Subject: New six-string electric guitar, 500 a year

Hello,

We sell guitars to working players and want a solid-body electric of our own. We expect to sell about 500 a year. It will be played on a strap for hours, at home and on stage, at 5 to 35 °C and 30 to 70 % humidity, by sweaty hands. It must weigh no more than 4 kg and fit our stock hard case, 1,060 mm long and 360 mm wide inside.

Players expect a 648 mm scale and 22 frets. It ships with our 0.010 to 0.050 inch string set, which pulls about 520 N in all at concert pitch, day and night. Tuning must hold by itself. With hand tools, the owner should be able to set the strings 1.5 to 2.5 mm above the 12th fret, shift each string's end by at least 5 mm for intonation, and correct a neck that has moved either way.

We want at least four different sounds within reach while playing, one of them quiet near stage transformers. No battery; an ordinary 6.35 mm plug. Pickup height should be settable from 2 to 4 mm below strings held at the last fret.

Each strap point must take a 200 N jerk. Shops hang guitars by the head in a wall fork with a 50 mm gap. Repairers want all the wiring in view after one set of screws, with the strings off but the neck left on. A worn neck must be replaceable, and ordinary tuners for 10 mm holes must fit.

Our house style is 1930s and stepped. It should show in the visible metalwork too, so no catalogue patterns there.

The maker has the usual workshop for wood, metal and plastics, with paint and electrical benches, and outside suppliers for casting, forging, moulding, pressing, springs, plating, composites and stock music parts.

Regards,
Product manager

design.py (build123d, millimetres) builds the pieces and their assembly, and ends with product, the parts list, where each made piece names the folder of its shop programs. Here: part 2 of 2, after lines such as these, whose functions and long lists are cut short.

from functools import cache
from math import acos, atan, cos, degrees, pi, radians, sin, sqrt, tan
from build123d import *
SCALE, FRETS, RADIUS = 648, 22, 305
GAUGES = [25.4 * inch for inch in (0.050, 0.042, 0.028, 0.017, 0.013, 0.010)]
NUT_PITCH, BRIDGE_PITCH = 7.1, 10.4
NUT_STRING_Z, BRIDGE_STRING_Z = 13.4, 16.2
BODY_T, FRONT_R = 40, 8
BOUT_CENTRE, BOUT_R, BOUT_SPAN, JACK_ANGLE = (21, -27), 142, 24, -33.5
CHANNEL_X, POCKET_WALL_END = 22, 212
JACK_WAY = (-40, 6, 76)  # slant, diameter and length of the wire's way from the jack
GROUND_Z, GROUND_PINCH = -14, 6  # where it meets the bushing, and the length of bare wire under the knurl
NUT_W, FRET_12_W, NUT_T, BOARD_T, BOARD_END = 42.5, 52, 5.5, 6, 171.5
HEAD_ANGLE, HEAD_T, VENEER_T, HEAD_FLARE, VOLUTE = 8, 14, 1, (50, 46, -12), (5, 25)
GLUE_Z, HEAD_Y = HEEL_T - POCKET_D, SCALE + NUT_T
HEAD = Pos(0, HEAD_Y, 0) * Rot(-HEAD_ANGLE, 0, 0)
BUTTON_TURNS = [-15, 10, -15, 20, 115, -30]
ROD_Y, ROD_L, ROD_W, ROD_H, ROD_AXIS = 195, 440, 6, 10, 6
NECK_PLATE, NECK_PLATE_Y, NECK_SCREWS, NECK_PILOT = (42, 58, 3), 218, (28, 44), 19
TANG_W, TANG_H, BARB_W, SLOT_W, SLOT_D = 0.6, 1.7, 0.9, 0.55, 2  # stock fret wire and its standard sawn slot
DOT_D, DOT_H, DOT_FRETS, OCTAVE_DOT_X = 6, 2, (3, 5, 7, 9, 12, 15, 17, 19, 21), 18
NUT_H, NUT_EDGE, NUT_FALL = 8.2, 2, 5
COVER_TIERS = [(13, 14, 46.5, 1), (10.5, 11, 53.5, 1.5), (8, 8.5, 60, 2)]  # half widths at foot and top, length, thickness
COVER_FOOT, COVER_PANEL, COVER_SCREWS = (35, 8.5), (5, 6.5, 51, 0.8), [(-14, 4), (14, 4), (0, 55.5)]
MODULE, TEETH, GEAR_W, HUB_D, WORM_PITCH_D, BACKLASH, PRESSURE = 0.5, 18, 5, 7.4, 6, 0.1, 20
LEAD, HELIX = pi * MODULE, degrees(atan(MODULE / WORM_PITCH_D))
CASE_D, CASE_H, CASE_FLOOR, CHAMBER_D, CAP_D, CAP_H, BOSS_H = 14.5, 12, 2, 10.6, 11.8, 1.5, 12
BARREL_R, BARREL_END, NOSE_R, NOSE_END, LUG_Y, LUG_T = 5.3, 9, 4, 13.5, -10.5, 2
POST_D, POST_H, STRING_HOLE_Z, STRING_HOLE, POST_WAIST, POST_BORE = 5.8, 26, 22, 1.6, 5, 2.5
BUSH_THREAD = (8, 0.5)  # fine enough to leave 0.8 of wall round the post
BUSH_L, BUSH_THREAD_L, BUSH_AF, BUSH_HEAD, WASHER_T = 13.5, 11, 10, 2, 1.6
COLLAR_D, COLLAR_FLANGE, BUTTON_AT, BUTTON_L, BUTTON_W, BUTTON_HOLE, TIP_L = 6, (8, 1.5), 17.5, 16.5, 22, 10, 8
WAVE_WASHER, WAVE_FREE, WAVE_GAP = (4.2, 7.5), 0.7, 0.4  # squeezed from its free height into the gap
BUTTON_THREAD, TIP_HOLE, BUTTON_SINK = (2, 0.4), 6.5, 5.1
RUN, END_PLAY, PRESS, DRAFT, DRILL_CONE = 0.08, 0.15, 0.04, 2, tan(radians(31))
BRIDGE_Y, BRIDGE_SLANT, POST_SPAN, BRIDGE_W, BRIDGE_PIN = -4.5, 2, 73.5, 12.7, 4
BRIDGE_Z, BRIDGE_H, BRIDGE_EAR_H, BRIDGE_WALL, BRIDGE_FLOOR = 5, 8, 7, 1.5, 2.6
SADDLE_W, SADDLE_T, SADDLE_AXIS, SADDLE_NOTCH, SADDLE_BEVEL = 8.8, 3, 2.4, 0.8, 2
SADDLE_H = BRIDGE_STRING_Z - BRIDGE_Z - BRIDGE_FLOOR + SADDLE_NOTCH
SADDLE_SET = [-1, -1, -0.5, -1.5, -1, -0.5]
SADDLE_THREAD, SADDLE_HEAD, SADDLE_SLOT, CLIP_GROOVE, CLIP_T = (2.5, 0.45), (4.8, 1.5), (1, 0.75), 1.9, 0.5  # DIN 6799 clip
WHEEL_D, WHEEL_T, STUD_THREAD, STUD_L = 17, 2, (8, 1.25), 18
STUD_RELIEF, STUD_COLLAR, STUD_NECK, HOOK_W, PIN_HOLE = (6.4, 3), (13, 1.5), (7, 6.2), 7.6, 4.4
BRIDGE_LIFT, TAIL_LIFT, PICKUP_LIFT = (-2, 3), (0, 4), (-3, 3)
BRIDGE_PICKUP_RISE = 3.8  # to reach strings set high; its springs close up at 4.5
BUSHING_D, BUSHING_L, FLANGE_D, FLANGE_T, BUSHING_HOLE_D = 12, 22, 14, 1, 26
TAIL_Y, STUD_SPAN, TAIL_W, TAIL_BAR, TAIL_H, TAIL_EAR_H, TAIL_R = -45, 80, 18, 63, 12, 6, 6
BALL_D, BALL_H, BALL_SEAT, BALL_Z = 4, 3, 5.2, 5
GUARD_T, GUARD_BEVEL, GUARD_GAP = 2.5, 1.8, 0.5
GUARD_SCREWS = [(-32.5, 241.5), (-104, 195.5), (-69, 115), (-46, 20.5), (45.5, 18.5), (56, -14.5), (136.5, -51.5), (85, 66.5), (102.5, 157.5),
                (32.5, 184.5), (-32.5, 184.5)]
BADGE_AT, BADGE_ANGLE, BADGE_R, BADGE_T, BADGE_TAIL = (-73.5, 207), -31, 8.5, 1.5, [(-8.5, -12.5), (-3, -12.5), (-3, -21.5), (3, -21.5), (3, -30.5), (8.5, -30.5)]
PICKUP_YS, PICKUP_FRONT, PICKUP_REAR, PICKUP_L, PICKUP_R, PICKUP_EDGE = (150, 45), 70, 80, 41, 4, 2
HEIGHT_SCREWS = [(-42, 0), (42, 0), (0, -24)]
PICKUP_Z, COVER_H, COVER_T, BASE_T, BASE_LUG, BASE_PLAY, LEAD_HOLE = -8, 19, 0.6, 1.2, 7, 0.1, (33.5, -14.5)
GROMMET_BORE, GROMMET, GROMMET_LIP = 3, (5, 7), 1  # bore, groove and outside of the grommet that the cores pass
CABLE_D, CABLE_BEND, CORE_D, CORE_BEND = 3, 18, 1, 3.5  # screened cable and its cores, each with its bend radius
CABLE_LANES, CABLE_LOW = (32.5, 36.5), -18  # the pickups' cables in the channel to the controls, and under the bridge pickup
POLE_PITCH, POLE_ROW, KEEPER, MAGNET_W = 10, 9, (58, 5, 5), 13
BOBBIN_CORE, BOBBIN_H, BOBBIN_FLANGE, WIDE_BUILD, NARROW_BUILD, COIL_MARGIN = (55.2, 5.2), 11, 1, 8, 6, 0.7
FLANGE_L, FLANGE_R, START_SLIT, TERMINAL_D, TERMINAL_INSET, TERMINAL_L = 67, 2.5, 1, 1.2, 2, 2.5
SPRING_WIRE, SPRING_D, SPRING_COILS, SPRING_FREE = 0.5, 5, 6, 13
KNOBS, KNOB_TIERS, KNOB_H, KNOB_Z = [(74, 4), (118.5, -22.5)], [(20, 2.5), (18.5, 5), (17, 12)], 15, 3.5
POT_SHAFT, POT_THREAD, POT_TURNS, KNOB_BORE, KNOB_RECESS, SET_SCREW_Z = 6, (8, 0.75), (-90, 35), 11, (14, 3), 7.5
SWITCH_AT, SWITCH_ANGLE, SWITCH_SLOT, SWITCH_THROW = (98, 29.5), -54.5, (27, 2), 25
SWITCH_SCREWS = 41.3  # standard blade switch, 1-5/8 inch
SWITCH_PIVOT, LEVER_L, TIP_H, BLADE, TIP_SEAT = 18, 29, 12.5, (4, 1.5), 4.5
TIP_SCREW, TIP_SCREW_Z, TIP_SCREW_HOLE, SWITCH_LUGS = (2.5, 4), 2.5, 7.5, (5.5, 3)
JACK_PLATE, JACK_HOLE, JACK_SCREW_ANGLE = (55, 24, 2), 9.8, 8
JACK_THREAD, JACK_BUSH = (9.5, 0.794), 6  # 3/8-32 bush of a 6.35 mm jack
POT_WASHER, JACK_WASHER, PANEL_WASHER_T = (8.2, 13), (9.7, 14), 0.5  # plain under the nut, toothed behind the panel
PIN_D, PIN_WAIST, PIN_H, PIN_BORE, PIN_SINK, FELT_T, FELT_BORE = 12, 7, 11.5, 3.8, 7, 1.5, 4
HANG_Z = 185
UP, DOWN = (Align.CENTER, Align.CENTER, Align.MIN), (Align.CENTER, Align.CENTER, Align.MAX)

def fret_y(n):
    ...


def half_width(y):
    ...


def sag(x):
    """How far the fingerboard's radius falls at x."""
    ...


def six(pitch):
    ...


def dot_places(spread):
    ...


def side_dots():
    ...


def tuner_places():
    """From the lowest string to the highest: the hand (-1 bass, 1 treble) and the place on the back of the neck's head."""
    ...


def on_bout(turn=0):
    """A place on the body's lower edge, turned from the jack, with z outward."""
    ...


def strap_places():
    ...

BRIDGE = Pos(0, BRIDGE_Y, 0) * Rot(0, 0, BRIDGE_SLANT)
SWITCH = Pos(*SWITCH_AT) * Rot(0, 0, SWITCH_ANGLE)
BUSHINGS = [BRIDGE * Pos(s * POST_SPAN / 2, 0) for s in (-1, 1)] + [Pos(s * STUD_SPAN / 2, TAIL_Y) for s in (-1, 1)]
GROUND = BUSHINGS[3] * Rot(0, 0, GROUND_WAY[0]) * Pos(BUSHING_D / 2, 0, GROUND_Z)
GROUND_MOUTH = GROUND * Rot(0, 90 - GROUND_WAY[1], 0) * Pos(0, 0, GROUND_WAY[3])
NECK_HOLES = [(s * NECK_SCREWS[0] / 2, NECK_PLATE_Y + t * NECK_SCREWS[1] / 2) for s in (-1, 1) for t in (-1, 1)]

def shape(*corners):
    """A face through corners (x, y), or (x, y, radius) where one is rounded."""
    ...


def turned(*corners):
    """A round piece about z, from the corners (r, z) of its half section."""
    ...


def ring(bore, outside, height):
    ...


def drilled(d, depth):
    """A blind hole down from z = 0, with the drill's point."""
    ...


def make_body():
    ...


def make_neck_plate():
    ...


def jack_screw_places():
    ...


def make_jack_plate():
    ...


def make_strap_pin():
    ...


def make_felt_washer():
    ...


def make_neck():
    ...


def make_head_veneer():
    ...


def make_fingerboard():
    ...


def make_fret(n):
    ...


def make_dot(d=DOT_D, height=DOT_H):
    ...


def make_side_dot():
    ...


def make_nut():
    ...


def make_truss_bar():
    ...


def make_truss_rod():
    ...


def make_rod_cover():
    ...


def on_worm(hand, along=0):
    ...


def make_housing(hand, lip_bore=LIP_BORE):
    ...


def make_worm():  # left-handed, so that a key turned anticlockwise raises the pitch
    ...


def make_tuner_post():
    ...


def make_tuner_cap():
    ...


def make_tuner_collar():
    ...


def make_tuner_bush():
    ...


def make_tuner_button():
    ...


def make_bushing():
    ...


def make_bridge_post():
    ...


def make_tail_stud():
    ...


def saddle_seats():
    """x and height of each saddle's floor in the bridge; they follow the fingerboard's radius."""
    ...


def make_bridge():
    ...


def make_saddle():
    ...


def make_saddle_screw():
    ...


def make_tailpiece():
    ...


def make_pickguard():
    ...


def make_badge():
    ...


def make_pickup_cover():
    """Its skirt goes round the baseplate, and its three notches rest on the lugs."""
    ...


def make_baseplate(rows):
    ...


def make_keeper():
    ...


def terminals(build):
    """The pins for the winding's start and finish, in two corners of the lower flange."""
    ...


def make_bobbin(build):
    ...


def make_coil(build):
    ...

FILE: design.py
def make_height_spring():
    return ring(SPRING_D - 2 * SPRING_WIRE, SPRING_D, -PICKUP_Z)


def make_knob():
    (d1, z1), (d2, z2), (d3, z3), (recess, deep) = *KNOB_TIERS, KNOB_RECESS
    with BuildPart() as knob:
        add(turned((0, deep), (recess / 2, deep), (recess / 2, 0), (d1 / 2, 0), (d1 / 2, z1, 0.5), (d2 / 2, z1), (d2 / 2, z2, 0.5), (d3 / 2, z2),
                   (d3 / 2, z3 + 1.5, 2), (3, KNOB_H, 15), (0, KNOB_H)))
        add(Rot(180, 0, 0) * drilled(POT_SHAFT, KNOB_BORE), mode=Mode.SUBTRACT)
        with Locations(Pos(0, 0, SET_SCREW_Z) * Rot(90, 0, 0)):
            Cylinder(1.5, d1, align=UP, mode=Mode.SUBTRACT)
    return knob.part


def tip_slot():
    with BuildSketch() as slot:
        SlotOverall(BLADE[0] + 0.1, BLADE[1] + 0.1)
    return slot.sketch


def on_tip_screw(out):
    return Pos(0, -out, TIP_SCREW_Z) * Rot(90, 0, 0)


def make_switch_tip():
    with BuildPart() as tip:
        add(turned((0, 0), (5, 0), (5, 7, 0.6), (4.2, 7), (4.2, 10, 0.6), (3.3, 10), (3.3, TIP_H, 0.6), (0, TIP_H)))
        extrude(tip_slot(), TIP_SEAT, mode=Mode.SUBTRACT)
        add(on_tip_screw(5) * drilled(TIP_SCREW[0], TIP_SCREW_HOLE), mode=Mode.SUBTRACT)
    return tip.part


# ---- Bought parts ----


def make_screw(d, length, head=None):
    """A countersunk wood screw, or with head (diameter, height) an ISO 7045 pan head screw."""
    r, top = d / 2, head[1] if head else 0
    with BuildPart() as screw:
        if head:
            add(turned((0, -length), (r, -length), (r, 0), (head[0] / 2, 0), (head[0] / 2, top, 0.6 * top), (0, top)))
        else:
            add(turned((0, -length), (0.1, -length), (r, 1.2 * d - length), (r, -r), (d, 0), (0, 0)))
        with Locations((0, 0, top)), PolarLocations(0, 2, 0, 180):
            Box(d, d / 5, 0.7 * d, mode=Mode.SUBTRACT)
    return screw.part


def make_panel_nut(thread, across):
    with BuildPart() as nut:
        with BuildSketch():
            RegularPolygon(across / 2, 6, major_radius=False)
            Circle(thread / 2, mode=Mode.SUBTRACT)
        extrude(amount=2)
    return nut.part


def make_saddle_clip():
    with BuildPart() as clip:
        add(ring(CLIP_GROOVE, 4.5, CLIP_T))
        with Locations((2, 0)):
            Box(4, CLIP_GROOVE - 0.25, 2, mode=Mode.SUBTRACT)
    return clip.part


def socket_screw(key, depth, *corners):
    with BuildPart() as screw:
        add(turned(*corners, (0, 0)))
        with BuildSketch():
            RegularPolygon(key / 2, 6, major_radius=False)
        extrude(amount=-depth, mode=Mode.SUBTRACT)
    return screw.part


def make_set_screw(d, length):
    return socket_screw(d / 2, 1.5, (0, -length), (0.38 * d, -length), (d / 2, 0.12 * d - length), (d / 2, 0))


def make_button_screw():
    return socket_screw(1.3, 0.9, (0, -12), (0.8, -12), (1, -11.8), (1, -1.25), (2.25, 0))


def make_grommet():
    (bore, groove, outside), low = (d / 2 for d in (GROMMET_BORE, *GROMMET)), -BASE_T - GROMMET_LIP
    return turned((bore, low), (outside, low), (outside, -BASE_T), (groove, -BASE_T), (groove, 0), (outside, 0), (outside, GROMMET_LIP), (bore, GROMMET_LIP))


def make_terminal_pin():
    r, knurl = TERMINAL_D / 2, TERMINAL_D / 2 + PRESS
    return turned((0, -TERMINAL_L), (r, -TERMINAL_L), (r, -0.5), (1, -0.5), (1, 0), (knurl, 0), (knurl, BOBBIN_FLANGE), (0, BOBBIN_FLANGE))


def make_magnet():
    with BuildPart() as magnet:
        Box(KEEPER[0], MAGNET_W, KEEPER[2], align=UP)
    return magnet.part


def make_potentiometer():
    with BuildPart() as pot:
        add(turned((0, -11), (12, -11, 1), (12, -1), (6, -1), (6, -PANEL_WASHER_T), (4, -PANEL_WASHER_T), (4, 6), (POT_SHAFT / 2, 6),
                   (POT_SHAFT / 2, -5), (0, -5)))
        with Locations((0, 12, -1)):
            Box(16, 8, 1.5, align=DOWN)
        with Locations((0, 15, -2)), GridLocations(6, 0, 3, 1):
            Box(2.5, 0.6, 7, align=DOWN)
    return pot.part


def make_pot_shaft():
    r, top = POT_SHAFT / 2 - 0.02, KNOB_Z + KNOB_BORE - 0.5
    return turned((0, -5), (r, -5), (r, top), (0, top))


def make_capacitor():
    """It lies across the back of the tone control: one lead on the case, the other on a lug."""
    with BuildPart() as capacitor:
        with Locations((6, 2, -11)):
            Box(4, 10, 7, align=DOWN)
        with BuildSketch(Plane.YZ.offset(6)):
            add(shape((7, -13), (15.3, -13), (15.3, -9), (14.7, -9), (14.7, -12.4), (7, -12.4)))
            add(shape((-3, -13), (-7, -13), (-7, -11), (-6.4, -11), (-6.4, -12.4), (-3, -12.4)))
        extrude(amount=0.3, both=True)
    return capacitor.part


def make_switch_frame():
    reach = SWITCH_PIVOT * tan(radians(SWITCH_THROW)) + BLADE[0] / 2 / cos(radians(SWITCH_THROW))
    with BuildPart() as frame:
        Box(SWITCH_SCREWS + 7, 10, 2, align=DOWN)
        with Locations((0, -3, 0)):
            Box(34, 4, 26, align=DOWN)
        with Locations((0, -3, -26)), GridLocations(*SWITCH_LUGS, 6, 2):
            Box(2.2, 0.6, 3.5, align=DOWN)
        Box(2 * reach, BLADE[1] + 0.3, 6, mode=Mode.SUBTRACT)
        with GridLocations(SWITCH_SCREWS, 0, 2, 1):
            Hole(1.5)
        with Locations(Pos(0, 0, -SWITCH_PIVOT) * Rot(90, 0, 0)):
            Hole(2.02)
    return frame.part


def make_switch_lever():
    with BuildPart() as lever:
        with BuildSketch():
            SlotOverall(*BLADE)
        extrude(amount=LEVER_L + TIP_SEAT - 0.3)
        with Locations(Rot(90, 0, 0)):
            Cylinder(5, 1.8)
            Cylinder(2, 5, align=UP)
    return lever.part


def make_jack():
    bore, r = 6.4 / 2, JACK_THREAD[0] / 2
    with BuildPart() as jack:
        add(turned((bore, -7), (9, -7), (9, -2), (7, -2), (7, 0), (r, 0), (r, JACK_BUSH), (bore, JACK_BUSH)))
        with BuildSketch(Plane.XZ):
            add(shape((7, -6), (7.6, -6), (7.6, -21), (2.8, -25), (5.4, -28), (5, -28.4), (2, -25), (7, -20.7)))
        extrude(amount=2, both=True)
        with Locations((0, 0, -7)), GridLocations(0, 13, 1, 2):
            Box(3, 0.6, 7, align=DOWN)
    return jack.part


def at(place, *point):
    return list((place * Pos(*point or (0, 0, 0))).position)


def way(place, *direction):
    return list(Vector(at(place, *direction or (0, 0, 1))) - place.position)


def copies(name, last, first=1):
    return [f"{name}-{k}" for k in range(first, last + 1)]


def put(names, place, travel, *direction):
    return {"put": names, "from": way(place, *direction), "travel": travel}


def joint(name, kind, on, place, axis=(0, 0, 1), **more):
    return {"name": name, "type": kind, "on": on, "moves": name, "at": at(place), "axis": way(place, *axis), **more}


def wire(colour, *stations, d=1.5):
    """A lead that runs smoothly through stations (body, point)."""
    p = [Vector(point) for _, point in stations]
    return {"d": d, "finish": f"{colour} plastic",
            "through": [[body, point, list((p[min(k + 1, len(p) - 1)] - p[max(k - 1, 0)]).normalized())] for k, (body, point) in enumerate(stations)]}


def laid(colour, d, stations, screened):
    """A lead in straight runs between stations (body, point), bent at each corner, and widely at those where it is screened."""
    p = [Vector(point) for _, point in stations]
    runs = [(b - a).normalized() for a, b in zip(p, p[1:])]
    marks = [(stations[0][0], p[0], runs[0])]
    for station, corner, u, v in zip(stations[1:], p[1:], runs, runs[1:]):
        turn = u.get_angle(v)
        leg, steps = (CABLE_BEND if station in screened else CORE_BEND) * tan(radians(turn / 2)), 1 + int(turn / 30)
        bend = Edge.make_tangent_arc(corner - u * leg, u, corner + v * leg)
        marks += [(station[0], bend @ (k / steps), bend % (k / steps)) for k in range(steps + 1)]
    marks.append((stations[-1][0], p[-1], runs[-1]))
    return {"d": d, "finish": f"{colour} plastic", "through": [[body, list(point), list(run)] for body, point, run in marks]}


def taut(*stations):
    """Straight runs between stations (body, point)."""
    runs = [(a, b, (Vector(b[1]) - Vector(a[1])).normalized()) for a, b in zip(stations, stations[1:])]
    return [[body, list(Vector(point) + run * inset), list(run)] for a, b, run in runs for (body, point), inset in ((a, 0.2), (b, -0.2))]


if __name__ == "__main__":
    guitar = Pos(0, 0, HANG_Z) * Rot(90, 0, 0)
    neck = guitar * Pos(0, 0, GLUE_Z)
    head, flip = neck * HEAD, Rot(180, 0, 0)
    fret_at = lambda n: neck * Pos(0, fret_y(n), BOARD_T)
    rod = neck * Pos(0, ROD_Y + ROD_L, -ROD_AXIS) * Rot(-90, 0, 0)
    tuners = [(hand, neck * place) for hand, place in tuner_places()]
    bush_z = HEAD_T + VENEER_T + WASHER_T
    bridge, tail = guitar * BRIDGE * Pos(0, 0, BRIDGE_Z), guitar * Pos(0, TAIL_Y, FLANGE_T + STUD_COLLAR[1])
    wheels = [guitar * place * Pos(0, 0, BRIDGE_Z - WHEEL_T) for place in BUSHINGS[:2]]
    studs = [guitar * place * Pos(0, 0, FLANGE_T) * Rot(0, 0, turn) for place, turn in zip(BUSHINGS[2:], (40, -40))]

    saddles = [bridge * Pos(x, y, floor) for (x, floor), y in zip(saddle_seats(), SADDLE_SET)]
    saddle_screws = [bridge * Pos(x, -BRIDGE_W / 2, floor + SADDLE_AXIS) * Rot(90, 0, 0) for x, floor in saddle_seats()]
    balls = [tail * Pos(x, -BALL_D / 2, BALL_Z) for x in six(BRIDGE_PITCH)]
    pickups = [guitar * Pos(0, y, PICKUP_Z) for y in PICKUP_YS]
    rows = [pickups[0], pickups[1] * Pos(0, POLE_ROW), pickups[1] * Pos(0, -POLE_ROW)]
    bobbins = [row * Pos(0, 0, KEEPER[2]) for row in rows]
    builds = [WIDE_BUILD, NARROW_BUILD, NARROW_BUILD]
    terminal_pins = [place * Pos(x, y) for place, build in zip(bobbins, builds) for x, y in terminals(build)]
    magnets = [pickups[0] * Pos(0, POLE_ROW), pickups[0] * Pos(0, -POLE_ROW), pickups[1]]
    springs = [pickup * Pos(x, y) for pickup in pickups for x, y in HEIGHT_SCREWS]
    pots = [guitar * Pos(x, y) * Rot(0, 0, turn) for (x, y), turn in zip(KNOBS, POT_TURNS)]
    set_screws = [pot * Pos(0, 0, KNOB_Z + SET_SCREW_Z) * Rot(90, 0, 0) * Pos(0, 0, POT_SHAFT / 2 - 0.02 + 5) for pot in pots]
    switch = guitar * SWITCH
    lever = switch * Pos(0, 0, -SWITCH_PIVOT) * Rot(0, SWITCH_THROW, 0)
    tip_screw = lever * Pos(0, 0, LEVER_L) * on_tip_screw(BLADE[1] / 2 + TIP_SCREW[1])
    jack = guitar * on_bout()

    socket = jack * Pos(0, 0, -JACK_WASHER[1]**2 / (8 * BOUT_R) - PANEL_WASHER_T)
    jack_screws = [jack * place for place in jack_screw_places()]
    pins = [guitar * place for place in strap_places()]

    housings = {hand: make_housing(hand) for hand in (-1, 1)}
    worm, post, cap, collar = make_worm(), make_tuner_post(), make_tuner_cap(), make_tuner_collar()
    button, bush, washer = make_tuner_button(), make_tuner_bush(), ring(8.4, 16, WASHER_T)
    dot, side_dot, bushing, bridge_post, stud = make_dot(), make_side_dot(), make_bushing(), make_bridge_post(), make_tail_stud()
    saddle, saddle_screw, clip, ball = make_saddle(), make_saddle_screw(), make_saddle_clip(), ring(2, BALL_D, BALL_H)
    cover, keeper, magnet, spring = make_pickup_cover(), make_keeper(), make_magnet(), make_height_spring()
    bobbin, coil, knob, set_screw = make_bobbin(NARROW_BUILD), make_coil(NARROW_BUILD), make_knob(), make_set_screw(3, 5)
    pot_case, pot_shaft, pot_nut, pot_washer = make_potentiometer(), make_pot_shaft(), make_panel_nut(POT_THREAD[0], 11), ring(*POT_WASHER, PANEL_WASHER_T)
    wave_washer, terminal_pin, jack_washer = ring(*WAVE_WASHER, WAVE_GAP), make_terminal_pin(), ring(*JACK_WASHER, PANEL_WASHER_T)
    strap_pin, felt, grommet, button_screw = make_strap_pin(), make_felt_washer(), make_grommet(), make_button_screw()
    small_screw, guard_screw, strap_screw, neck_screw = make_screw(2, 8), make_screw(2.5, 12), make_screw(3.5, 35), make_screw(4, 45)
    pickup_screw, switch_screw = make_screw(2.5, 20, (5, 2.1)), make_screw(3, 6, (5.6, 2.4))

    assembly = Compound(children=[
        guitar * make_body(),  # Body-1
        neck * make_neck(),  # Neck-1
        head * make_head_veneer(),  # Head veneer-1
        neck * make_fingerboard(),  # Fingerboard-1
        neck * Pos(0, ROD_Y + ROD_L / 2) * make_truss_bar(),  # Truss bar-1
        rod * make_truss_rod(),  # Truss rod-1
        neck * Pos(0, SCALE) * make_nut(),  # Nut-1
        fret_at(1) * make_fret(1),  # Fret 1-1
        fret_at(2) * make_fret(2),  # Fret 2-1
        fret_at(3) * make_fret(3),  # Fret 3-1
        fret_at(4) * make_fret(4),  # Fret 4-1
        fret_at(5) * make_fret(5),  # Fret 5-1
        fret_at(6) * make_fret(6),  # Fret 6-1
        fret_at(7) * make_fret(7),  # Fret 7-1
        fret_at(8) * make_fret(8),  # Fret 8-1
        fret_at(9) * make_fret(9),  # Fret 9-1
        fret_at(10) * make_fret(10),  # Fret 10-1
        fret_at(11) * make_fret(11),  # Fret 11-1
        fret_at(12) * make_fret(12),  # Fret 12-1
        fret_at(13) * make_fret(13),  # Fret 13-1
        fret_at(14) * make_fret(14),  # Fret 14-1
        fret_at(15) * make_fret(15),  # Fret 15-1
        fret_at(16) * make_fret(16),  # Fret 16-1
        fret_at(17) * make_fret(17),  # Fret 17-1
        fret_at(18) * make_fret(18),  # Fret 18-1
        fret_at(19) * make_fret(19),  # Fret 19-1
        fret_at(20) * make_fret(20),  # Fret 20-1
        fret_at(21) * make_fret(21),  # Fret 21-1
        fret_at(22) * make_fret(22),  # Fret 22-1
        *[neck * Pos(x, y, BOARD_T - sag(x)) * dot for x, y in dot_places(OCTAVE_DOT_X)],  # Dot
        *[neck * place * side_dot for place in side_dots()],  # Side dot
        head * Pos(0, 0, VENEER_T) * make_rod_cover(),  # Rod cover-1
        *[head * Pos(x, y, VENEER_T + COVER_TIERS[-1][3]) * small_screw for x, y in COVER_SCREWS],  # Cover screw
        guitar * Pos(0, NECK_PLATE_Y, -BODY_T) * flip * make_neck_plate(),  # Neck plate-1
        *[guitar * Pos(x, y, -BODY_T - NECK_PLATE[2]) * flip * neck_screw for x, y in NECK_HOLES],  # Neck screw
        *[place * housings[hand] for hand, place in tuners[:3]],  # Bass housing
        *[place * housings[hand] for hand, place in tuners[3:]],  # Treble housing
        *[place * on_worm(hand) * Rot(0, 0, turn) * worm for (hand, place), turn in zip(tuners, BUTTON_TURNS)],  # Worm
        *[place * Rot(0, 0, -hand * turn / TEETH) * post for (hand, place), turn in zip(tuners, BUTTON_TURNS)],  # Tuner post
        *[place * Pos(0, 0, -CASE_H) * cap for _, place in tuners],  # Tuner cap
        *[place * on_worm(hand, NOSE_END) * wave_washer for hand, place in tuners],  # Wave washer
        *[place * on_worm(hand, NOSE_END + WAVE_GAP) * collar for hand, place in tuners],  # Tuner collar
        *[place * on_worm(hand, BUTTON_AT) * Rot(0, 0, turn) * Rot(0, -90, 0) * button for (hand, place), turn in zip(tuners, BUTTON_TURNS)],  # Tuner button
        *[place * on_worm(hand, BUTTON_AT + BUTTON_L - 0.3) * button_screw for hand, place in tuners],  # Button screw
        *[place * Pos(0, 0, HEAD_T + VENEER_T) * washer for _, place in tuners],  # Tuner washer
        *[place * Pos(0, 0, bush_z) * bush for _, place in tuners],  # Tuner bush
        *[place * Pos(0, LUG_Y, -LUG_T) * flip * small_screw for _, place in tuners],  # Tuner screw
        *[guitar * place * bushing for place in BUSHINGS],  # Bushing
        *[place * bridge_post for place in wheels],  # Bridge post
        bridge * make_bridge(),  # Bridge-1
        *[place * saddle for place in saddles],  # Saddle
        *[place * saddle_screw for place in saddle_screws],  # Saddle screw
        *[place * Pos(0, 0, -BRIDGE_WALL - CLIP_T - 0.075) * Rot(0, 0, -90) * clip for place in saddle_screws],  # Saddle clip
        tail * make_tailpiece(),  # Tailpiece-1
        *[place * stud for place in studs],  # Tail stud
        *[place * Pos(0, 0, -BALL_H / 2) * ball for place in balls],  # Ball end
        guitar * make_pickguard(),  # Pickguard-1
        *[guitar * Pos(x, y, GUARD_T) * guard_screw for x, y in GUARD_SCREWS],  # Guard screw
        guitar * Pos(*BADGE_AT, GUARD_T) * Rot(0, 0, BADGE_ANGLE) * make_badge(),  # Badge-1
        *[place * cover for place in pickups],  # Pickup cover
        pickups[0] * make_baseplate([0]),  # Neck baseplate-1
        pickups[1] * make_baseplate([-POLE_ROW, POLE_ROW]),  # Bridge baseplate-1
        *[place * Pos(*LEAD_HOLE) * grommet for place in pickups],  # Grommet
        *[place * keeper for place in rows],  # Keeper
        *[place * magnet for place in magnets],  # Magnet
        bobbins[0] * make_bobbin(WIDE_BUILD),  # Wide bobbin-1
        bobbins[0] * make_coil(WIDE_BUILD),  # Wide coil-1
        *[place * bobbin for place in bobbins[1:]],  # Narrow bobbin
        *[place * coil for place in bobbins[1:]],  # Narrow coil
        *[place * terminal_pin for place in terminal_pins],  # Terminal pin
        *[place * Pos(x, 0, BOBBIN_H) * pickup_screw for place in bobbins for x in six(POLE_PITCH)],  # Pole screw
        *[place * spring for place in springs],  # Height spring
        *[place * Pos(0, 0, GUARD_T - PICKUP_Z) * pickup_screw for place in springs],  # Height screw
        switch * make_switch_frame(),  # Switch frame-1
        lever * make_switch_lever(),  # Switch lever-1
        lever * Pos(0, 0, LEVER_L) * make_switch_tip(),  # Switch tip-1
        tip_screw * make_set_screw(*TIP_SCREW),  # Tip screw-1
        *[switch * Pos(s * SWITCH_SCREWS / 2, 0, GUARD_T) * switch_screw for s in (-1, 1)],  # Switch screw
        *[place * pot_case for place in pots],  # Potentiometer
        *[place * pot_shaft for place in pots],  # Pot shaft
        *[place * Pos(0, 0, -PANEL_WASHER_T) * pot_washer for place in pots],  # Pot lock washer
        *[place * Pos(0, 0, GUARD_T) * pot_washer for place in pots],  # Pot washer
        *[place * Pos(0, 0, GUARD_T + PANEL_WASHER_T) * pot_nut for place in pots],  # Pot nut
        *[place * Pos(0, 0, KNOB_Z) * knob for place in pots],  # Knob
        *[place * set_screw for place in set_screws],  # Set screw
        pots[1] * make_capacitor(),  # Capacitor-1
        jack * make_jack_plate(),  # Jack plate-1
        socket * make_jack(),  # Jack-1
        socket * jack_washer,  # Jack lock washer-1
        jack * Pos(0, 0, JACK_PLATE[2]) * jack_washer,  # Jack washer-1
        jack * Pos(0, 0, JACK_PLATE[2] + PANEL_WASHER_T) * make_panel_nut(JACK_THREAD[0], 13),  # Jack nut-1
        *[place * guard_screw for place in jack_screws],  # Jack screw
        *[place * felt for place in pins],  # Felt washer
        *[place * Pos(0, 0, FELT_T) * strap_pin for place in pins],  # Strap pin
        *[place * Pos(0, 0, FELT_T + PIN_H) * strap_screw for place in pins],  # Strap screw
    ])

    def made(name, material, finish, **more):
        return {name: {"folder": name.lower().replace(" ", "_"), "material": material, "finish": finish, **more}}

    def bought(name, what, finish="nickel", **more):
        return {name: {"bought": what, "finish": finish, **more}}

    def thread(male, size, start, end, place=Pos()):
        return {"male": male, "d": size[0], "pitch": size[1], "from": at(place, 0, 0, start), "to": at(place, 0, 0, end)}

    def string(k):  # its tail goes through the post's cross hole, and its turns wind with the post
        (hand, tuner), x, gauge = tuners[k], six(NUT_PITCH)[k], GAUGES[k]
        z, r = NUT_STRING_Z - sag(x) + gauge / 2, (POST_WAIST + gauge) / 2 + 0.1
        turns = [(-hand * cos(q * pi / 2), sin(q * pi / 2), STRING_HOLE_Z - 0.3 * gauge * (5 - q)) for q in range(6)]
        return {"d": round(gauge, 2), "finish": "nickel", "through": [
            *taut(("tailpiece", at(balls[k], 0, -BALL_D / 2, 0)), (f"saddle {k + 1}", at(saddles[k], 0, 1, SADDLE_H - SADDLE_NOTCH + 0.7 * gauge)), ("frame", at(guitar, x, SCALE, z)),
                  ("frame", at(guitar, x, HEAD_Y, z - NUT_T * tan(radians(NUT_FALL)))), ("frame", at(tuner, -hand * r, 0, turns[0][2]))),
            *[["frame", at(tuner, r * u, r * v, h), way(tuner, hand * v, -hand * u, 0)] for u, v, h in turns[1:]]]}

    brass, steel, nickel_silver = "brass C360", "free-cutting steel 11SMnPb30", "nickel silver"
    truss, selector, potentiometer = "two-way truss rod 440 mm", "blade switch, 2 poles, 5 ways, with detent", "potentiometer 500k log, 24 mm"
    across = Rot(90, 0, 0)
    pieces = {
        **made("Body", "pine", "#7fa384 paint"),
        **made("Neck", "maple", "maple"),
        **made("Head veneer", "phenolic laminate", "black plastic"),
        **made("Fingerboard", "rosewood", "rosewood"),
        **made("Nut", "phenolic laminate", "#eee8b4 plastic"),
        **made("Dot", "acetate", "#eee8b4 plastic"),
        **made("Side dot", "acetate", "#eee8b4 plastic"),
        **made("Rod cover", brass, "nickel"),
        **made("Neck plate", "mild steel S235", "nickel"),
        **made("Bass housing", "zinc", "nickel", set=True, threads=[thread(False, BUSH_THREAD, 2, BOSS_H)]),
        **made("Treble housing", "zinc", "nickel", set=True, threads=[thread(False, BUSH_THREAD, 2, BOSS_H)]),
        **made("Worm", steel, "nickel", threads=[thread(False, BUTTON_THREAD, BUTTON_AT + TIP_L - 5, BUTTON_AT + TIP_L)]),
        **made("Tuner post", brass, "nickel"),
        **made("Tuner cap", brass, "nickel"),
        **made("Tuner collar", "acetal (POM)", "#eee8b4 plastic"),
        **made("Tuner button", "zinc", "nickel"),
        **made("Tuner bush", brass, "nickel", threads=[thread(True, BUSH_THREAD, -BUSH_L, BUSH_THREAD_L - BUSH_L)]),
        **made("Bushing", brass, "nickel", threads=[thread(False, STUD_THREAD, -BUSHING_L, FLANGE_T)]),
        **made("Bridge post", brass, "nickel", threads=[thread(True, STUD_THREAD, -STUD_L, -STUD_RELIEF[1])]),
        **made("Bridge", brass, "nickel"),
        **made("Saddle", steel, "nickel", threads=[thread(False, SADDLE_THREAD, -SADDLE_T / 2, SADDLE_T / 2, Pos(0, 0, SADDLE_AXIS) * across)]),
        **made("Saddle screw", steel, "nickel", threads=[thread(True, SADDLE_THREAD, -BRIDGE_W, -BRIDGE_WALL - CLIP_T - 0.1)]),
        **made("Tailpiece", "aluminium 6061-T6", "nickel"),
        **made("Tail stud", steel, "nickel", threads=[thread(True, STUD_THREAD, -STUD_L, -STUD_RELIEF[1])]),
        **made("Pickguard", "PVC", "#e3e6c6 plastic"),
        **made("Badge", "brass C260", "chrome"),
        **made("Pickup cover", nickel_silver, "nickel"),
        **made("Neck baseplate", nickel_silver, nickel_silver),
        **made("Bridge baseplate", nickel_silver, nickel_silver),
        **made("Keeper", "mild steel S235", "zinc steel"),
        **made("Wide bobbin", "PBT-GF30", "black plastic"),
        **made("Narrow bobbin", "PBT-GF30", "black plastic"),
        **made("Height spring", "stainless steel 304", "stainless steel"),
        **made("Switch tip", brass, "nickel"),
        **made("Knob", brass, "nickel"),
        **made("Jack plate", "brass C260", "nickel"),
        **made("Strap pin", brass, "nickel"),
        **made("Felt washer", "felt", "black felt"),
        **bought("Truss bar", truss, "steel", material="steel"),
        **bought("Truss rod", truss, "steel", material="steel"),
        **{f"Fret {n}": {"bought": f"fret wire 2.8 x 1.0, barbed tang {TANG_W}, {BARB_W} over the barbs, {2 * half_width(fret_y(n)):.1f} long", "finish": "nickel",
                         "material": nickel_silver}
           for n in range(1, FRETS + 1)},
        **bought("Ball end", "ball end of a guitar string", "brass", material="brass"),
        **bought("Magnet", "alnico 5 bar magnet 58 x 13 x 5", "dark grey steel", material="alnico", grams=27),
        **bought("Wide coil", "enamelled copper wire 42 AWG, 9000 turns, 6.8 kohm, taped", "copper", material="copper", grams=35),
        **bought("Narrow coil", "enamelled copper wire 42 AWG, 5500 turns, 4 kohm, taped", "copper", material="copper", grams=21),
        **bought("Terminal pin", "knurled solder pin 1.2 with shoulder, tinned", material="brass"),
        **bought("Switch frame", selector, "zinc steel", grams=18,
                 threads=[thread(False, (3, 0.5), -2, 0, Pos(s * SWITCH_SCREWS / 2, 0)) for s in (-1, 1)]),
        **bought("Switch lever", selector, "zinc steel", grams=3),
        **bought("Potentiometer", potentiometer, "zinc steel", grams=14, threads=[thread(True, POT_THREAD, -PANEL_WASHER_T, 6)]),
        **bought("Pot shaft", potentiometer, "brass", grams=4),
        **bought("Grommet", "rubber grommet 3 x 5 x 7 for 1.2 mm sheet", "black rubber", material="rubber"),
        **bought("Wave washer", f"light wave washer 4.2 x 7.5 x 0.2, free height {WAVE_FREE}, 100 N/mm", material="spring steel"),  # drawn without its waves
        **bought("Pot washer", "plain panel washer 8.2 x 13 x 0.5", material="steel"),
        **bought("Jack washer", "plain panel washer 9.7 x 14 x 0.5", material="steel"),
        **bought("Pot lock washer", "toothed lock washer 8.2 x 13 x 0.5", material="steel"),  # drawn without its teeth
        **bought("Jack lock washer", "toothed lock washer 9.7 x 14 x 0.5", material="steel"),  # drawn without its teeth
        **bought("Pot nut", "panel nut M8x0.75", material="steel", threads=[thread(False, POT_THREAD, 0, 2)]),
        **bought("Capacitor", "film capacitor 22 nF 100 V", "orange plastic", grams=1),
        **bought("Jack", "mono jack socket 6.35 mm", grams=9, threads=[thread(True, JACK_THREAD, 0, JACK_BUSH)]),
        **bought("Jack nut", "panel nut 3/8-32", material="steel", threads=[thread(False, JACK_THREAD, 0, 2)]),

        **{name: {"bought": size, "finish": "nickel"} for name, size in {
            "Cover screw": "WOOD 2x8", "Tuner screw": "WOOD 2x8", "Guard screw": "WOOD 2.5x12", "Jack screw": "WOOD 2.5x12", "Strap screw": "WOOD 3.5x35",
            "Neck screw": "WOOD 4x45", "Pole screw": "ISO7045 M2.5x20", "Height screw": "ISO7045 M2.5x20", "Switch screw": "ISO7045 M3x6",
            "Set screw": "ISO4026 M3x5", "Tip screw": "ISO4026 M2.5x4", "Button screw": "ISO10642 M2x12",
            "Tuner washer": "ISO7089 M8", "Saddle clip": "DIN6799 1.9"}.items()},
    }

    frets = [f"Fret {n}-1" for n in range(1, FRETS + 1)]
    cases = copies("Bass housing", 3) + copies("Treble housing", 3)
    plates, spools, coils = ["Neck baseplate-1", "Bridge baseplate-1"], ["Wide bobbin-1", *copies("Narrow bobbin", 2)], ["Wide coil-1", *copies("Narrow coil", 2)]

    bodies = {
        "frame": ["Body-1"], "truss rod": ["Truss rod-1"], "bass wheel": ["Bridge post-1"], "treble wheel": ["Bridge post-2"], "bridge": ["Bridge-1"],
        "bass stud": ["Tail stud-1"], "treble stud": ["Tail stud-2"], "tailpiece": ["Tailpiece-1", *copies("Ball end", 6)],
        "selector": ["Switch lever-1", "Switch tip-1", "Tip screw-1"],
        "neck pickup": ["Pickup cover-1", plates[0], "Grommet-1", "Keeper-1", *copies("Magnet", 2), spools[0], coils[0], *copies("Pole screw", 6),
                        *copies("Terminal pin", 2)],
        "bridge pickup": ["Pickup cover-2", plates[1], "Grommet-2", *copies("Keeper", 3, 2), "Magnet-3", *spools[1:], *coils[1:], *copies("Pole screw", 18, 7),
                          *copies("Terminal pin", 6, 3)]}
    joins = [
        *[[name, "Neck-1", "glue"] for name in ("Fingerboard-1", "Head veneer-1", "Nut-1")],
        *[[name, "Fingerboard-1", "glue"] for name in copies("Dot", 10) + copies("Side dot", 10)],
        *[[name, "Fingerboard-1", "glue"] for name in frets],  # barbed tangs, pressed into open-ended slots on a bead of glue
        *[[name, "Body-1", "press"] for name in copies("Bushing", 4)],  # their knurl bites into the wood, and is not drawn
        *[[f"Pickup cover-{k}", plate, "solder"] for k, plate in enumerate(plates, 1)],  # two dabs on the bare inside of the skirt, not a seam
        *[[f"Grommet-{k}", plate, "snap"] for k, plate in enumerate(plates, 1)],  # slid up the leads once the solder is cold
        *[[f"Magnet-{k}", f"Keeper-{row}", "magnet"] for k, row in ((1, 1), (2, 1), (3, 2))],
        *[[winding, spool, "linked"] for winding, spool in zip(coils, spools)],
        *[[f"Terminal pin-{k + 1}", spools[k // 2], "press"] for k in range(6)],
        ["Badge-1", "Pickguard-1", "glue"], ["Capacitor-1", "Potentiometer-2", "solder"]]
    # The screws' ranges are those of use: turned further, they leave their threads
    turns = lambda lift, pitch=STUD_THREAD[1]: [360 * mm / pitch for mm in lift]
    joints = [
        # A turn each way bows the bar, and the neck with it, against the strings
        joint("truss rod", "hinge", "frame", rod, range=[-360, 360], holds_by=["Truss rod-1", "Truss bar-1"]),
        # Each wheel lifts its own end, and the bridge tilts on its pins
        joint("bass wheel", "screw", "frame", wheels[0], pitch=STUD_THREAD[1], range=turns(BRIDGE_LIFT), after={"treble wheel": turns(BRIDGE_LIFT)[0]}),
        joint("treble wheel", "screw", "frame", wheels[1], pitch=STUD_THREAD[1], range=turns(BRIDGE_LIFT)),
        joint("bridge", "slide", "frame", bridge, range=list(BRIDGE_LIFT)),
        # The tailpiece may also stay on: turned in step, the studs carry it up between collar and head
        *[joint(name, "screw", "frame", place, pitch=STUD_THREAD[1], range=turns(TAIL_LIFT), after={"tailpiece": TAIL_W})
          for name, place in zip(("bass stud", "treble stud"), studs)],
        joint("tailpiece", "slide", "frame", tail, (0, -1, 0), range=[0, TAIL_W], comes_out=True, holds_by="load"),  # it comes off when unstrung
        joint("selector", "hinge", "frame", lever, (0, 1, 0), range=[-2 * SWITCH_THROW, 0], holds_by=["Switch lever-1", "Switch frame-1"])]
    followers = [{"joint": "bridge", "between": ["Bridge-1", "Bridge post-1", "Bridge post-2"], "toward": -1}]  # the strings are its spring
    couples, order = [], []
    for k, name in enumerate(("volume", "tone"), 1):
        bodies[name] = [f"Pot shaft-{k}", f"Knob-{k}", f"Set screw-{k}"]
        joints.append(joint(name, "hinge", "frame", pots[k - 1], range=[0, 300], holds_by=[f"Pot shaft-{k}", f"Potentiometer-{k}"]))
    for k, (hand, place) in enumerate(tuners, 1):
        shaft = place * on_worm(hand)
        bodies |= {f"key {k}": [f"{name}-{k}" for name in ("Worm", "Wave washer", "Tuner collar", "Tuner button", "Button screw")], f"post {k}": [f"Tuner post-{k}"]}
        joins.append([cases[k - 1], f"Tuner cap-{k}", "stake"])
        # The button's screw draws the worm onto its seat against the wave washer, and so sets the key's drag.
        joints += [joint(f"key {k}", "hinge", "frame", shaft, holds_by=[f"Wave washer-{k}", cases[k - 1]]), joint(f"post {k}", "hinge", "frame", place)]
        couples.append({"follows": f"post {k}", "drive": f"key {k}", "ratio": -hand / TEETH, "between": [f"Tuner post-{k}", f"Worm-{k}"]})
        order.append({"group": f"tuner {k}", "steps": [  # worm, gear and journals are packed with lithium grease before the cap goes in
            {"put": [cases[k - 1]]}, put([f"Worm-{k}"], shaft, 40, 0, 0, -1),
            put([f"Tuner post-{k}"], place, 40, 0, 0, -1) | {"lead": -pi * MODULE * TEETH / tan(radians(HELIX)), "at": at(place)},
            put([f"Tuner cap-{k}"], place, 10, 0, 0, -1),
            *[put([f"{name}-{k}"], shaft, 15) for name in ("Wave washer", "Tuner collar", "Tuner button", "Button screw")]]})
    reach, feed = (BRIDGE_W - SADDLE_T) / 2 - BRIDGE_WALL, SADDLE_THREAD[1] / 360
    for k, y in enumerate(SADDLE_SET, 1):
        travel = [CLIP_T + 0.075 - reach - y, reach - y]
        bodies |= {f"saddle {k}": [f"Saddle-{k}"], f"saddle screw {k}": [f"Saddle screw-{k}", f"Saddle clip-{k}"]}
        joints += [joint(f"saddle screw {k}", "hinge", "bridge", saddle_screws[k - 1], range=[mm / feed for mm in travel]),
                   joint(f"saddle {k}", "slide", "bridge", saddles[k - 1], (0, 1, 0), range=travel)]
        couples.append({"follows": f"saddle {k}", "drive": f"saddle screw {k}", "ratio": feed, "between": [f"Saddle-{k}", f"Saddle screw-{k}"]})
    units, lifts = ("neck pickup", "bridge pickup"), (PICKUP_LIFT, (PICKUP_LIFT[0], BRIDGE_PICKUP_RISE))
    for n, name in enumerate(units):  # each screw sets its own side, and the pickup tilts on its springs
        low, high = turns(lifts[n], 0.45)
        joints.append(joint(name, "slide", "frame", pickups[n], range=list(lifts[n])))
        first, *others = [f"height screw {k}" for k in range(3 * n + 1, 3 * n + 4)]
        followers.append({"joint": name, "between": [f"Height screw-{3 * n + 1}", "Pickguard-1"], "toward": -1})
        for k in range(3 * n + 1, 3 * n + 4):
            after = {other: low for other in others} if k % 3 == 1 else {first: high}
            bodies[f"height screw {k}"] = [f"Height screw-{k}"]
            joints.append(joint(f"height screw {k}", "screw", name, springs[k - 1], (0, 0, -1), pitch=0.45, range=[low, high], after=after))

    front, back = (lambda *names, travel=50: put(list(names), guitar, travel)), (lambda *names: put(list(names), guitar, 60, 0, 0, -1))
    for k, (spool, winding) in enumerate(zip(spools, coils), 1):  # each winding is soldered to its pins and taped; the closed pickups are potted in wax
        order.append({"group": winding, "steps": [{"put": [spool]}, back(*copies("Terminal pin", 2 * k, 2 * k - 1)), {"put": [winding], "in_place": "wound"}]})
    order += [
        {"group": "neck", "steps": [
            {"put": ["Neck-1"]}, front("Truss bar-1", "Truss rod-1"), front("Fingerboard-1"), put(["Head veneer-1"], head, 20), front(*copies("Dot", 10)),
            put(copies("Side dot", 10), guitar, 10, -1, 0, 0), front(*frets), front("Nut-1"),
            *[put([f"@tuner {k}"], head, 40, 0, 0, -1) for k in range(1, 7)], put(copies("Tuner washer", 6), head, 20),
            put(copies("Tuner bush", 6), head, 30), put(copies("Tuner screw", 6), head, 20, 0, 0, -1)]},
        {"group": "neck pickup", "steps": [
            {"put": plates[:1]}, front("Keeper-1"), front(*copies("Magnet", 2)), front(f"@{coils[0]}"), front(*copies("Pole screw", 6)), front("Pickup cover-1"),
            back("Grommet-1")]},
        {"group": "bridge pickup", "steps": [
            {"put": plates[1:]}, front(*copies("Keeper", 3, 2)), front("Magnet-3"), front(f"@{coils[1]}"), front(f"@{coils[2]}"),
            front(*copies("Pole screw", 18, 7)), front("Pickup cover-2"), back("Grommet-2")]},
        {"group": "guard", "steps": [
            {"put": ["Pickguard-1"]}, front("Badge-1"), front(*copies("Height screw", 6)), back(*copies("Height spring", 6)), back("@neck pickup"),
            back("@bridge pickup"), back("Switch frame-1", "Switch lever-1") | {"from": way(lever, 0, 0, -1)}, front(*copies("Switch screw", 2)),
            put(["Switch tip-1"], lever, 15), put(["Tip screw-1"], tip_screw, 10),
            back(*copies("Pot lock washer", 2)), back("Potentiometer-1", "Pot shaft-1"), back("Potentiometer-2", "Pot shaft-2"), front(*copies("Pot washer", 2)),
            front(*copies("Pot nut", 2)), back("Capacitor-1"), front(*copies("Knob", 2)), *[put([f"Set screw-{k}"], set_screws[k - 1], 10) for k in (1, 2)]]},
        {"group": "jack", "steps": [{"put": ["Jack-1"]}, *[put([f"Jack {name}-1"], jack, 15) for name in ("lock washer", "plate", "washer", "nut")]]},
        {"group": "bridge", "steps": [
            {"put": ["Bridge-1"]}, front(*copies("Saddle", 6)), put(copies("Saddle screw", 6), saddle_screws[0], 20), front(*copies("Saddle clip", 6))]},
        {"put": ["Body-1"]}, front(*copies("Bushing", 4)),  # the string ground is fed in first, and the treble tailpiece bushing pinches its bare end
        put(["@jack"], jack, 40), *[put([f"Jack screw-{k}"], jack_screws[k - 1], 20) for k in (1, 2)],
        front("@neck"), back("Neck plate-1"), back(*copies("Neck screw", 4)), front("@guard"), front(*copies("Guard screw", 11)),
        *[put([f"{name}-{k}"], pins[k - 1], 40) for k in (1, 2) for name in ("Felt washer", "Strap pin", "Strap screw")],
        front(*copies("Bridge post", 2)), front("@bridge"), front(*copies("Tail stud", 2)), put(["Tailpiece-1"], guitar, 20, 0, -1, 0),
        put(copies("Ball end", 6), guitar, 15, 0, -1, 0),
        put(["Rod cover-1"], head, 4), put(copies("Cover screw", 3), head, 15)]

    fixed = lambda place, *point: ("frame", at(place, *point))
    switch_lug = lambda pole, k: fixed(switch, six(SWITCH_LUGS[0])[k], (pole - 1.5) * SWITCH_LUGS[1], -29)  # lug 0 is the pole's common
    link = lambda pole, a, b: wire("white", switch_lug(pole, a), fixed(switch, SWITCH_LUGS[0] * ((a + b) / 2 - 2.5), 8 * pole - 7, -31), switch_lug(pole, b), d=1)
    pot_lug, pot_back = (lambda n, k: fixed(pots[n], 6 * k, 15, -8.5)), (lambda n, x, y: fixed(pots[n], x, y, -11.5))
    on_bobbin = lambda row, *point: (units[row > 0], at(bobbins[row], *point))
    start, finish = ([on_bobbin(row, *terminals(builds[row])[end], 0.5 - TERMINAL_L) for row in range(3)] for end in (0, 1))
    earth = [(units[n], at(pickups[n], LEAD_HOLE[0], LEAD_HOLE[1] + GROMMET[1], 0)) for n in (0, 1)]
    under = lambda n, x, y: (units[n], at(guitar, x, y, PICKUP_Z - BASE_T - CABLE_D / 2))
    onto_volume = lambda n: [fixed(guitar, 76 + 4 * n, y, -11 - CABLE_D / 2) for y in (CABLE_LANES[n], 9)]
    leads = [[*[under(0, CHANNEL_X, y) for y in (143, 124)], *[fixed(guitar, CHANNEL_X, y, CABLE_LOW) for y in (80, CABLE_LANES[0])], *onto_volume(0)],
             [*[under(1, x, CABLE_LANES[1]) for x in (28, 41)], *onto_volume(1)]]

    def core(colour, pin, n, pole, k):
        """From a pin down through the grommet, along inside pickup n's screen, and from below to a lug of the selector."""
        hole, below = [(units[n], at(pickups[n], *LEAD_HOLE, z)) for z in (2, -7)], fixed(switch, six(SWITCH_LUGS[0])[k], -10, -32)
        return laid(colour, CORE_D, [pin, *hole, *leads[n][1:-1], below, switch_lug(pole, k)], leads[n][2:-2])

    jack_way = [fixed(jack * Rot(0, JACK_WAY[0], 0), 0, 0, -depth) for depth in (JACK_WAY[2] - 4, 18)]
    product = {
        "name": "Electric guitar",
        "yearly": 500,
        "pieces": pieces, "bodies": bodies, "joins": joins, "joints": joints, "couples": couples, "followers": followers, "order": order,
        "stops": [{"joint": "selector", "at": end, "between": ["Switch lever-1", "Switch frame-1"]} for end in (-2 * SWITCH_THROW, 0)],
        "springs": [{"copy": f"Height spring-{k + 1}", "from": [units[k // 3], at(place)], "to": ["frame", at(place, 0, 0, -PICKUP_Z)]}
                    for k, place in enumerate(springs)],
        "cables": [
            *[string(k) for k in range(6)],
            *[wire("brown", on_bobbin(row, BOBBIN_CORE[0] / 2 + x, 0, 1.5), on_bobbin(row, BOBBIN_CORE[0] / 2 + past, 0, -0.5), pin[row], d=0.2)
              for row, build in enumerate(builds) for pin, x, past in ((start, 0.5, 2), (finish, build - COIL_MARGIN, build))],  # the windings' ends
            core("white", finish[0], 0, 0, 1),  # neck pickup, hot core
            core("white", start[2], 1, 1, 5),  # bridge pickup, hot core
            wire("red", finish[1], finish[2], d=1),  # its two coils in series, in opposite sense
            core("red", finish[2], 1, 1, 4),  # core from between them, for the split
            *[wire("black", start[n], earth[n], d=0.6) for n in (0, 1)],  # returns to baseplate and cover
            # The screen round each pickup's cores: its braid lies flat under the baseplate, is soldered along it, and takes any pull on the cable.
            *[laid("black", CABLE_D, lead, lead) for lead in leads],
            # The five ways: neck; neck and split bridge; neck and bridge; split bridge; bridge.
            *[link(pole, a, b) for pole, a, b in ((0, 1, 2), (0, 2, 3), (1, 2, 4), (1, 3, 5))],
            *[wire("white", switch_lug(pole, 0), pot_lug(0, -1)) for pole in (0, 1)],  # both commons to the top of the volume control
            wire("black", fixed(switch, 15, -5, -10), pot_back(0, -3, 7)),  # the selector's frame to ground
            wire("white", pot_lug(0, -1), fixed(guitar, 100, 0, -16), pot_lug(1, 0)),  # to the tone control
            wire("black", pot_lug(0, 1), fixed(pots[0], 6, 13, -14), pot_back(0, 5, 7)),  # foot of the volume control
            wire("black", pot_back(0, 3, 3), fixed(guitar, 96, -12, -18), pot_back(1, -5, 3)),  # case to case
            wire("white", pot_lug(0, 0), fixed(guitar, 112, -18, -24), *jack_way, fixed(socket, 0, 6.5, -13), d=1),  # wiper to the jack's tip
            wire("black", pot_back(1, -4, -5), *jack_way, fixed(socket, 0, -6.5, -13), d=CABLE_D),  # the screen round it, to the jack's sleeve
            {"d": 0.6, "finish": "tin", "through": taut(  # string ground: bare wire, pinched between the bushing's knurl and the wood
                pot_back(0, 11.5, -5), fixed(guitar * GROUND_MOUTH), fixed(guitar * GROUND), fixed(guitar * GROUND, 0, 0, -GROUND_PINCH))}],
        "show": [
            {"move": {"key 1": 720, "key 2": -360, "key 5": 360, "key 6": 720}, "seconds": 2},
            {"move": {"selector": -2 * SWITCH_THROW}, "seconds": 1},
            {"move": {"volume": 270, "tone": 180}, "seconds": 1.5},
            {"move": {"saddle screw 1": 2400, "saddle screw 6": 2400, "selector": 0}, "seconds": 1.5}],
        "carries": [{"on": ["Tailpiece-1"], "newtons": 520, "way": [0, 0, 1]}],  # the six strings at pitch
        "stands": False, "mounted": ["Neck-1"],  # it hangs by its head in a wall hanger, or from a strap
        "spec": {"size": [320, None, 1005], "grams": 3400},
    }
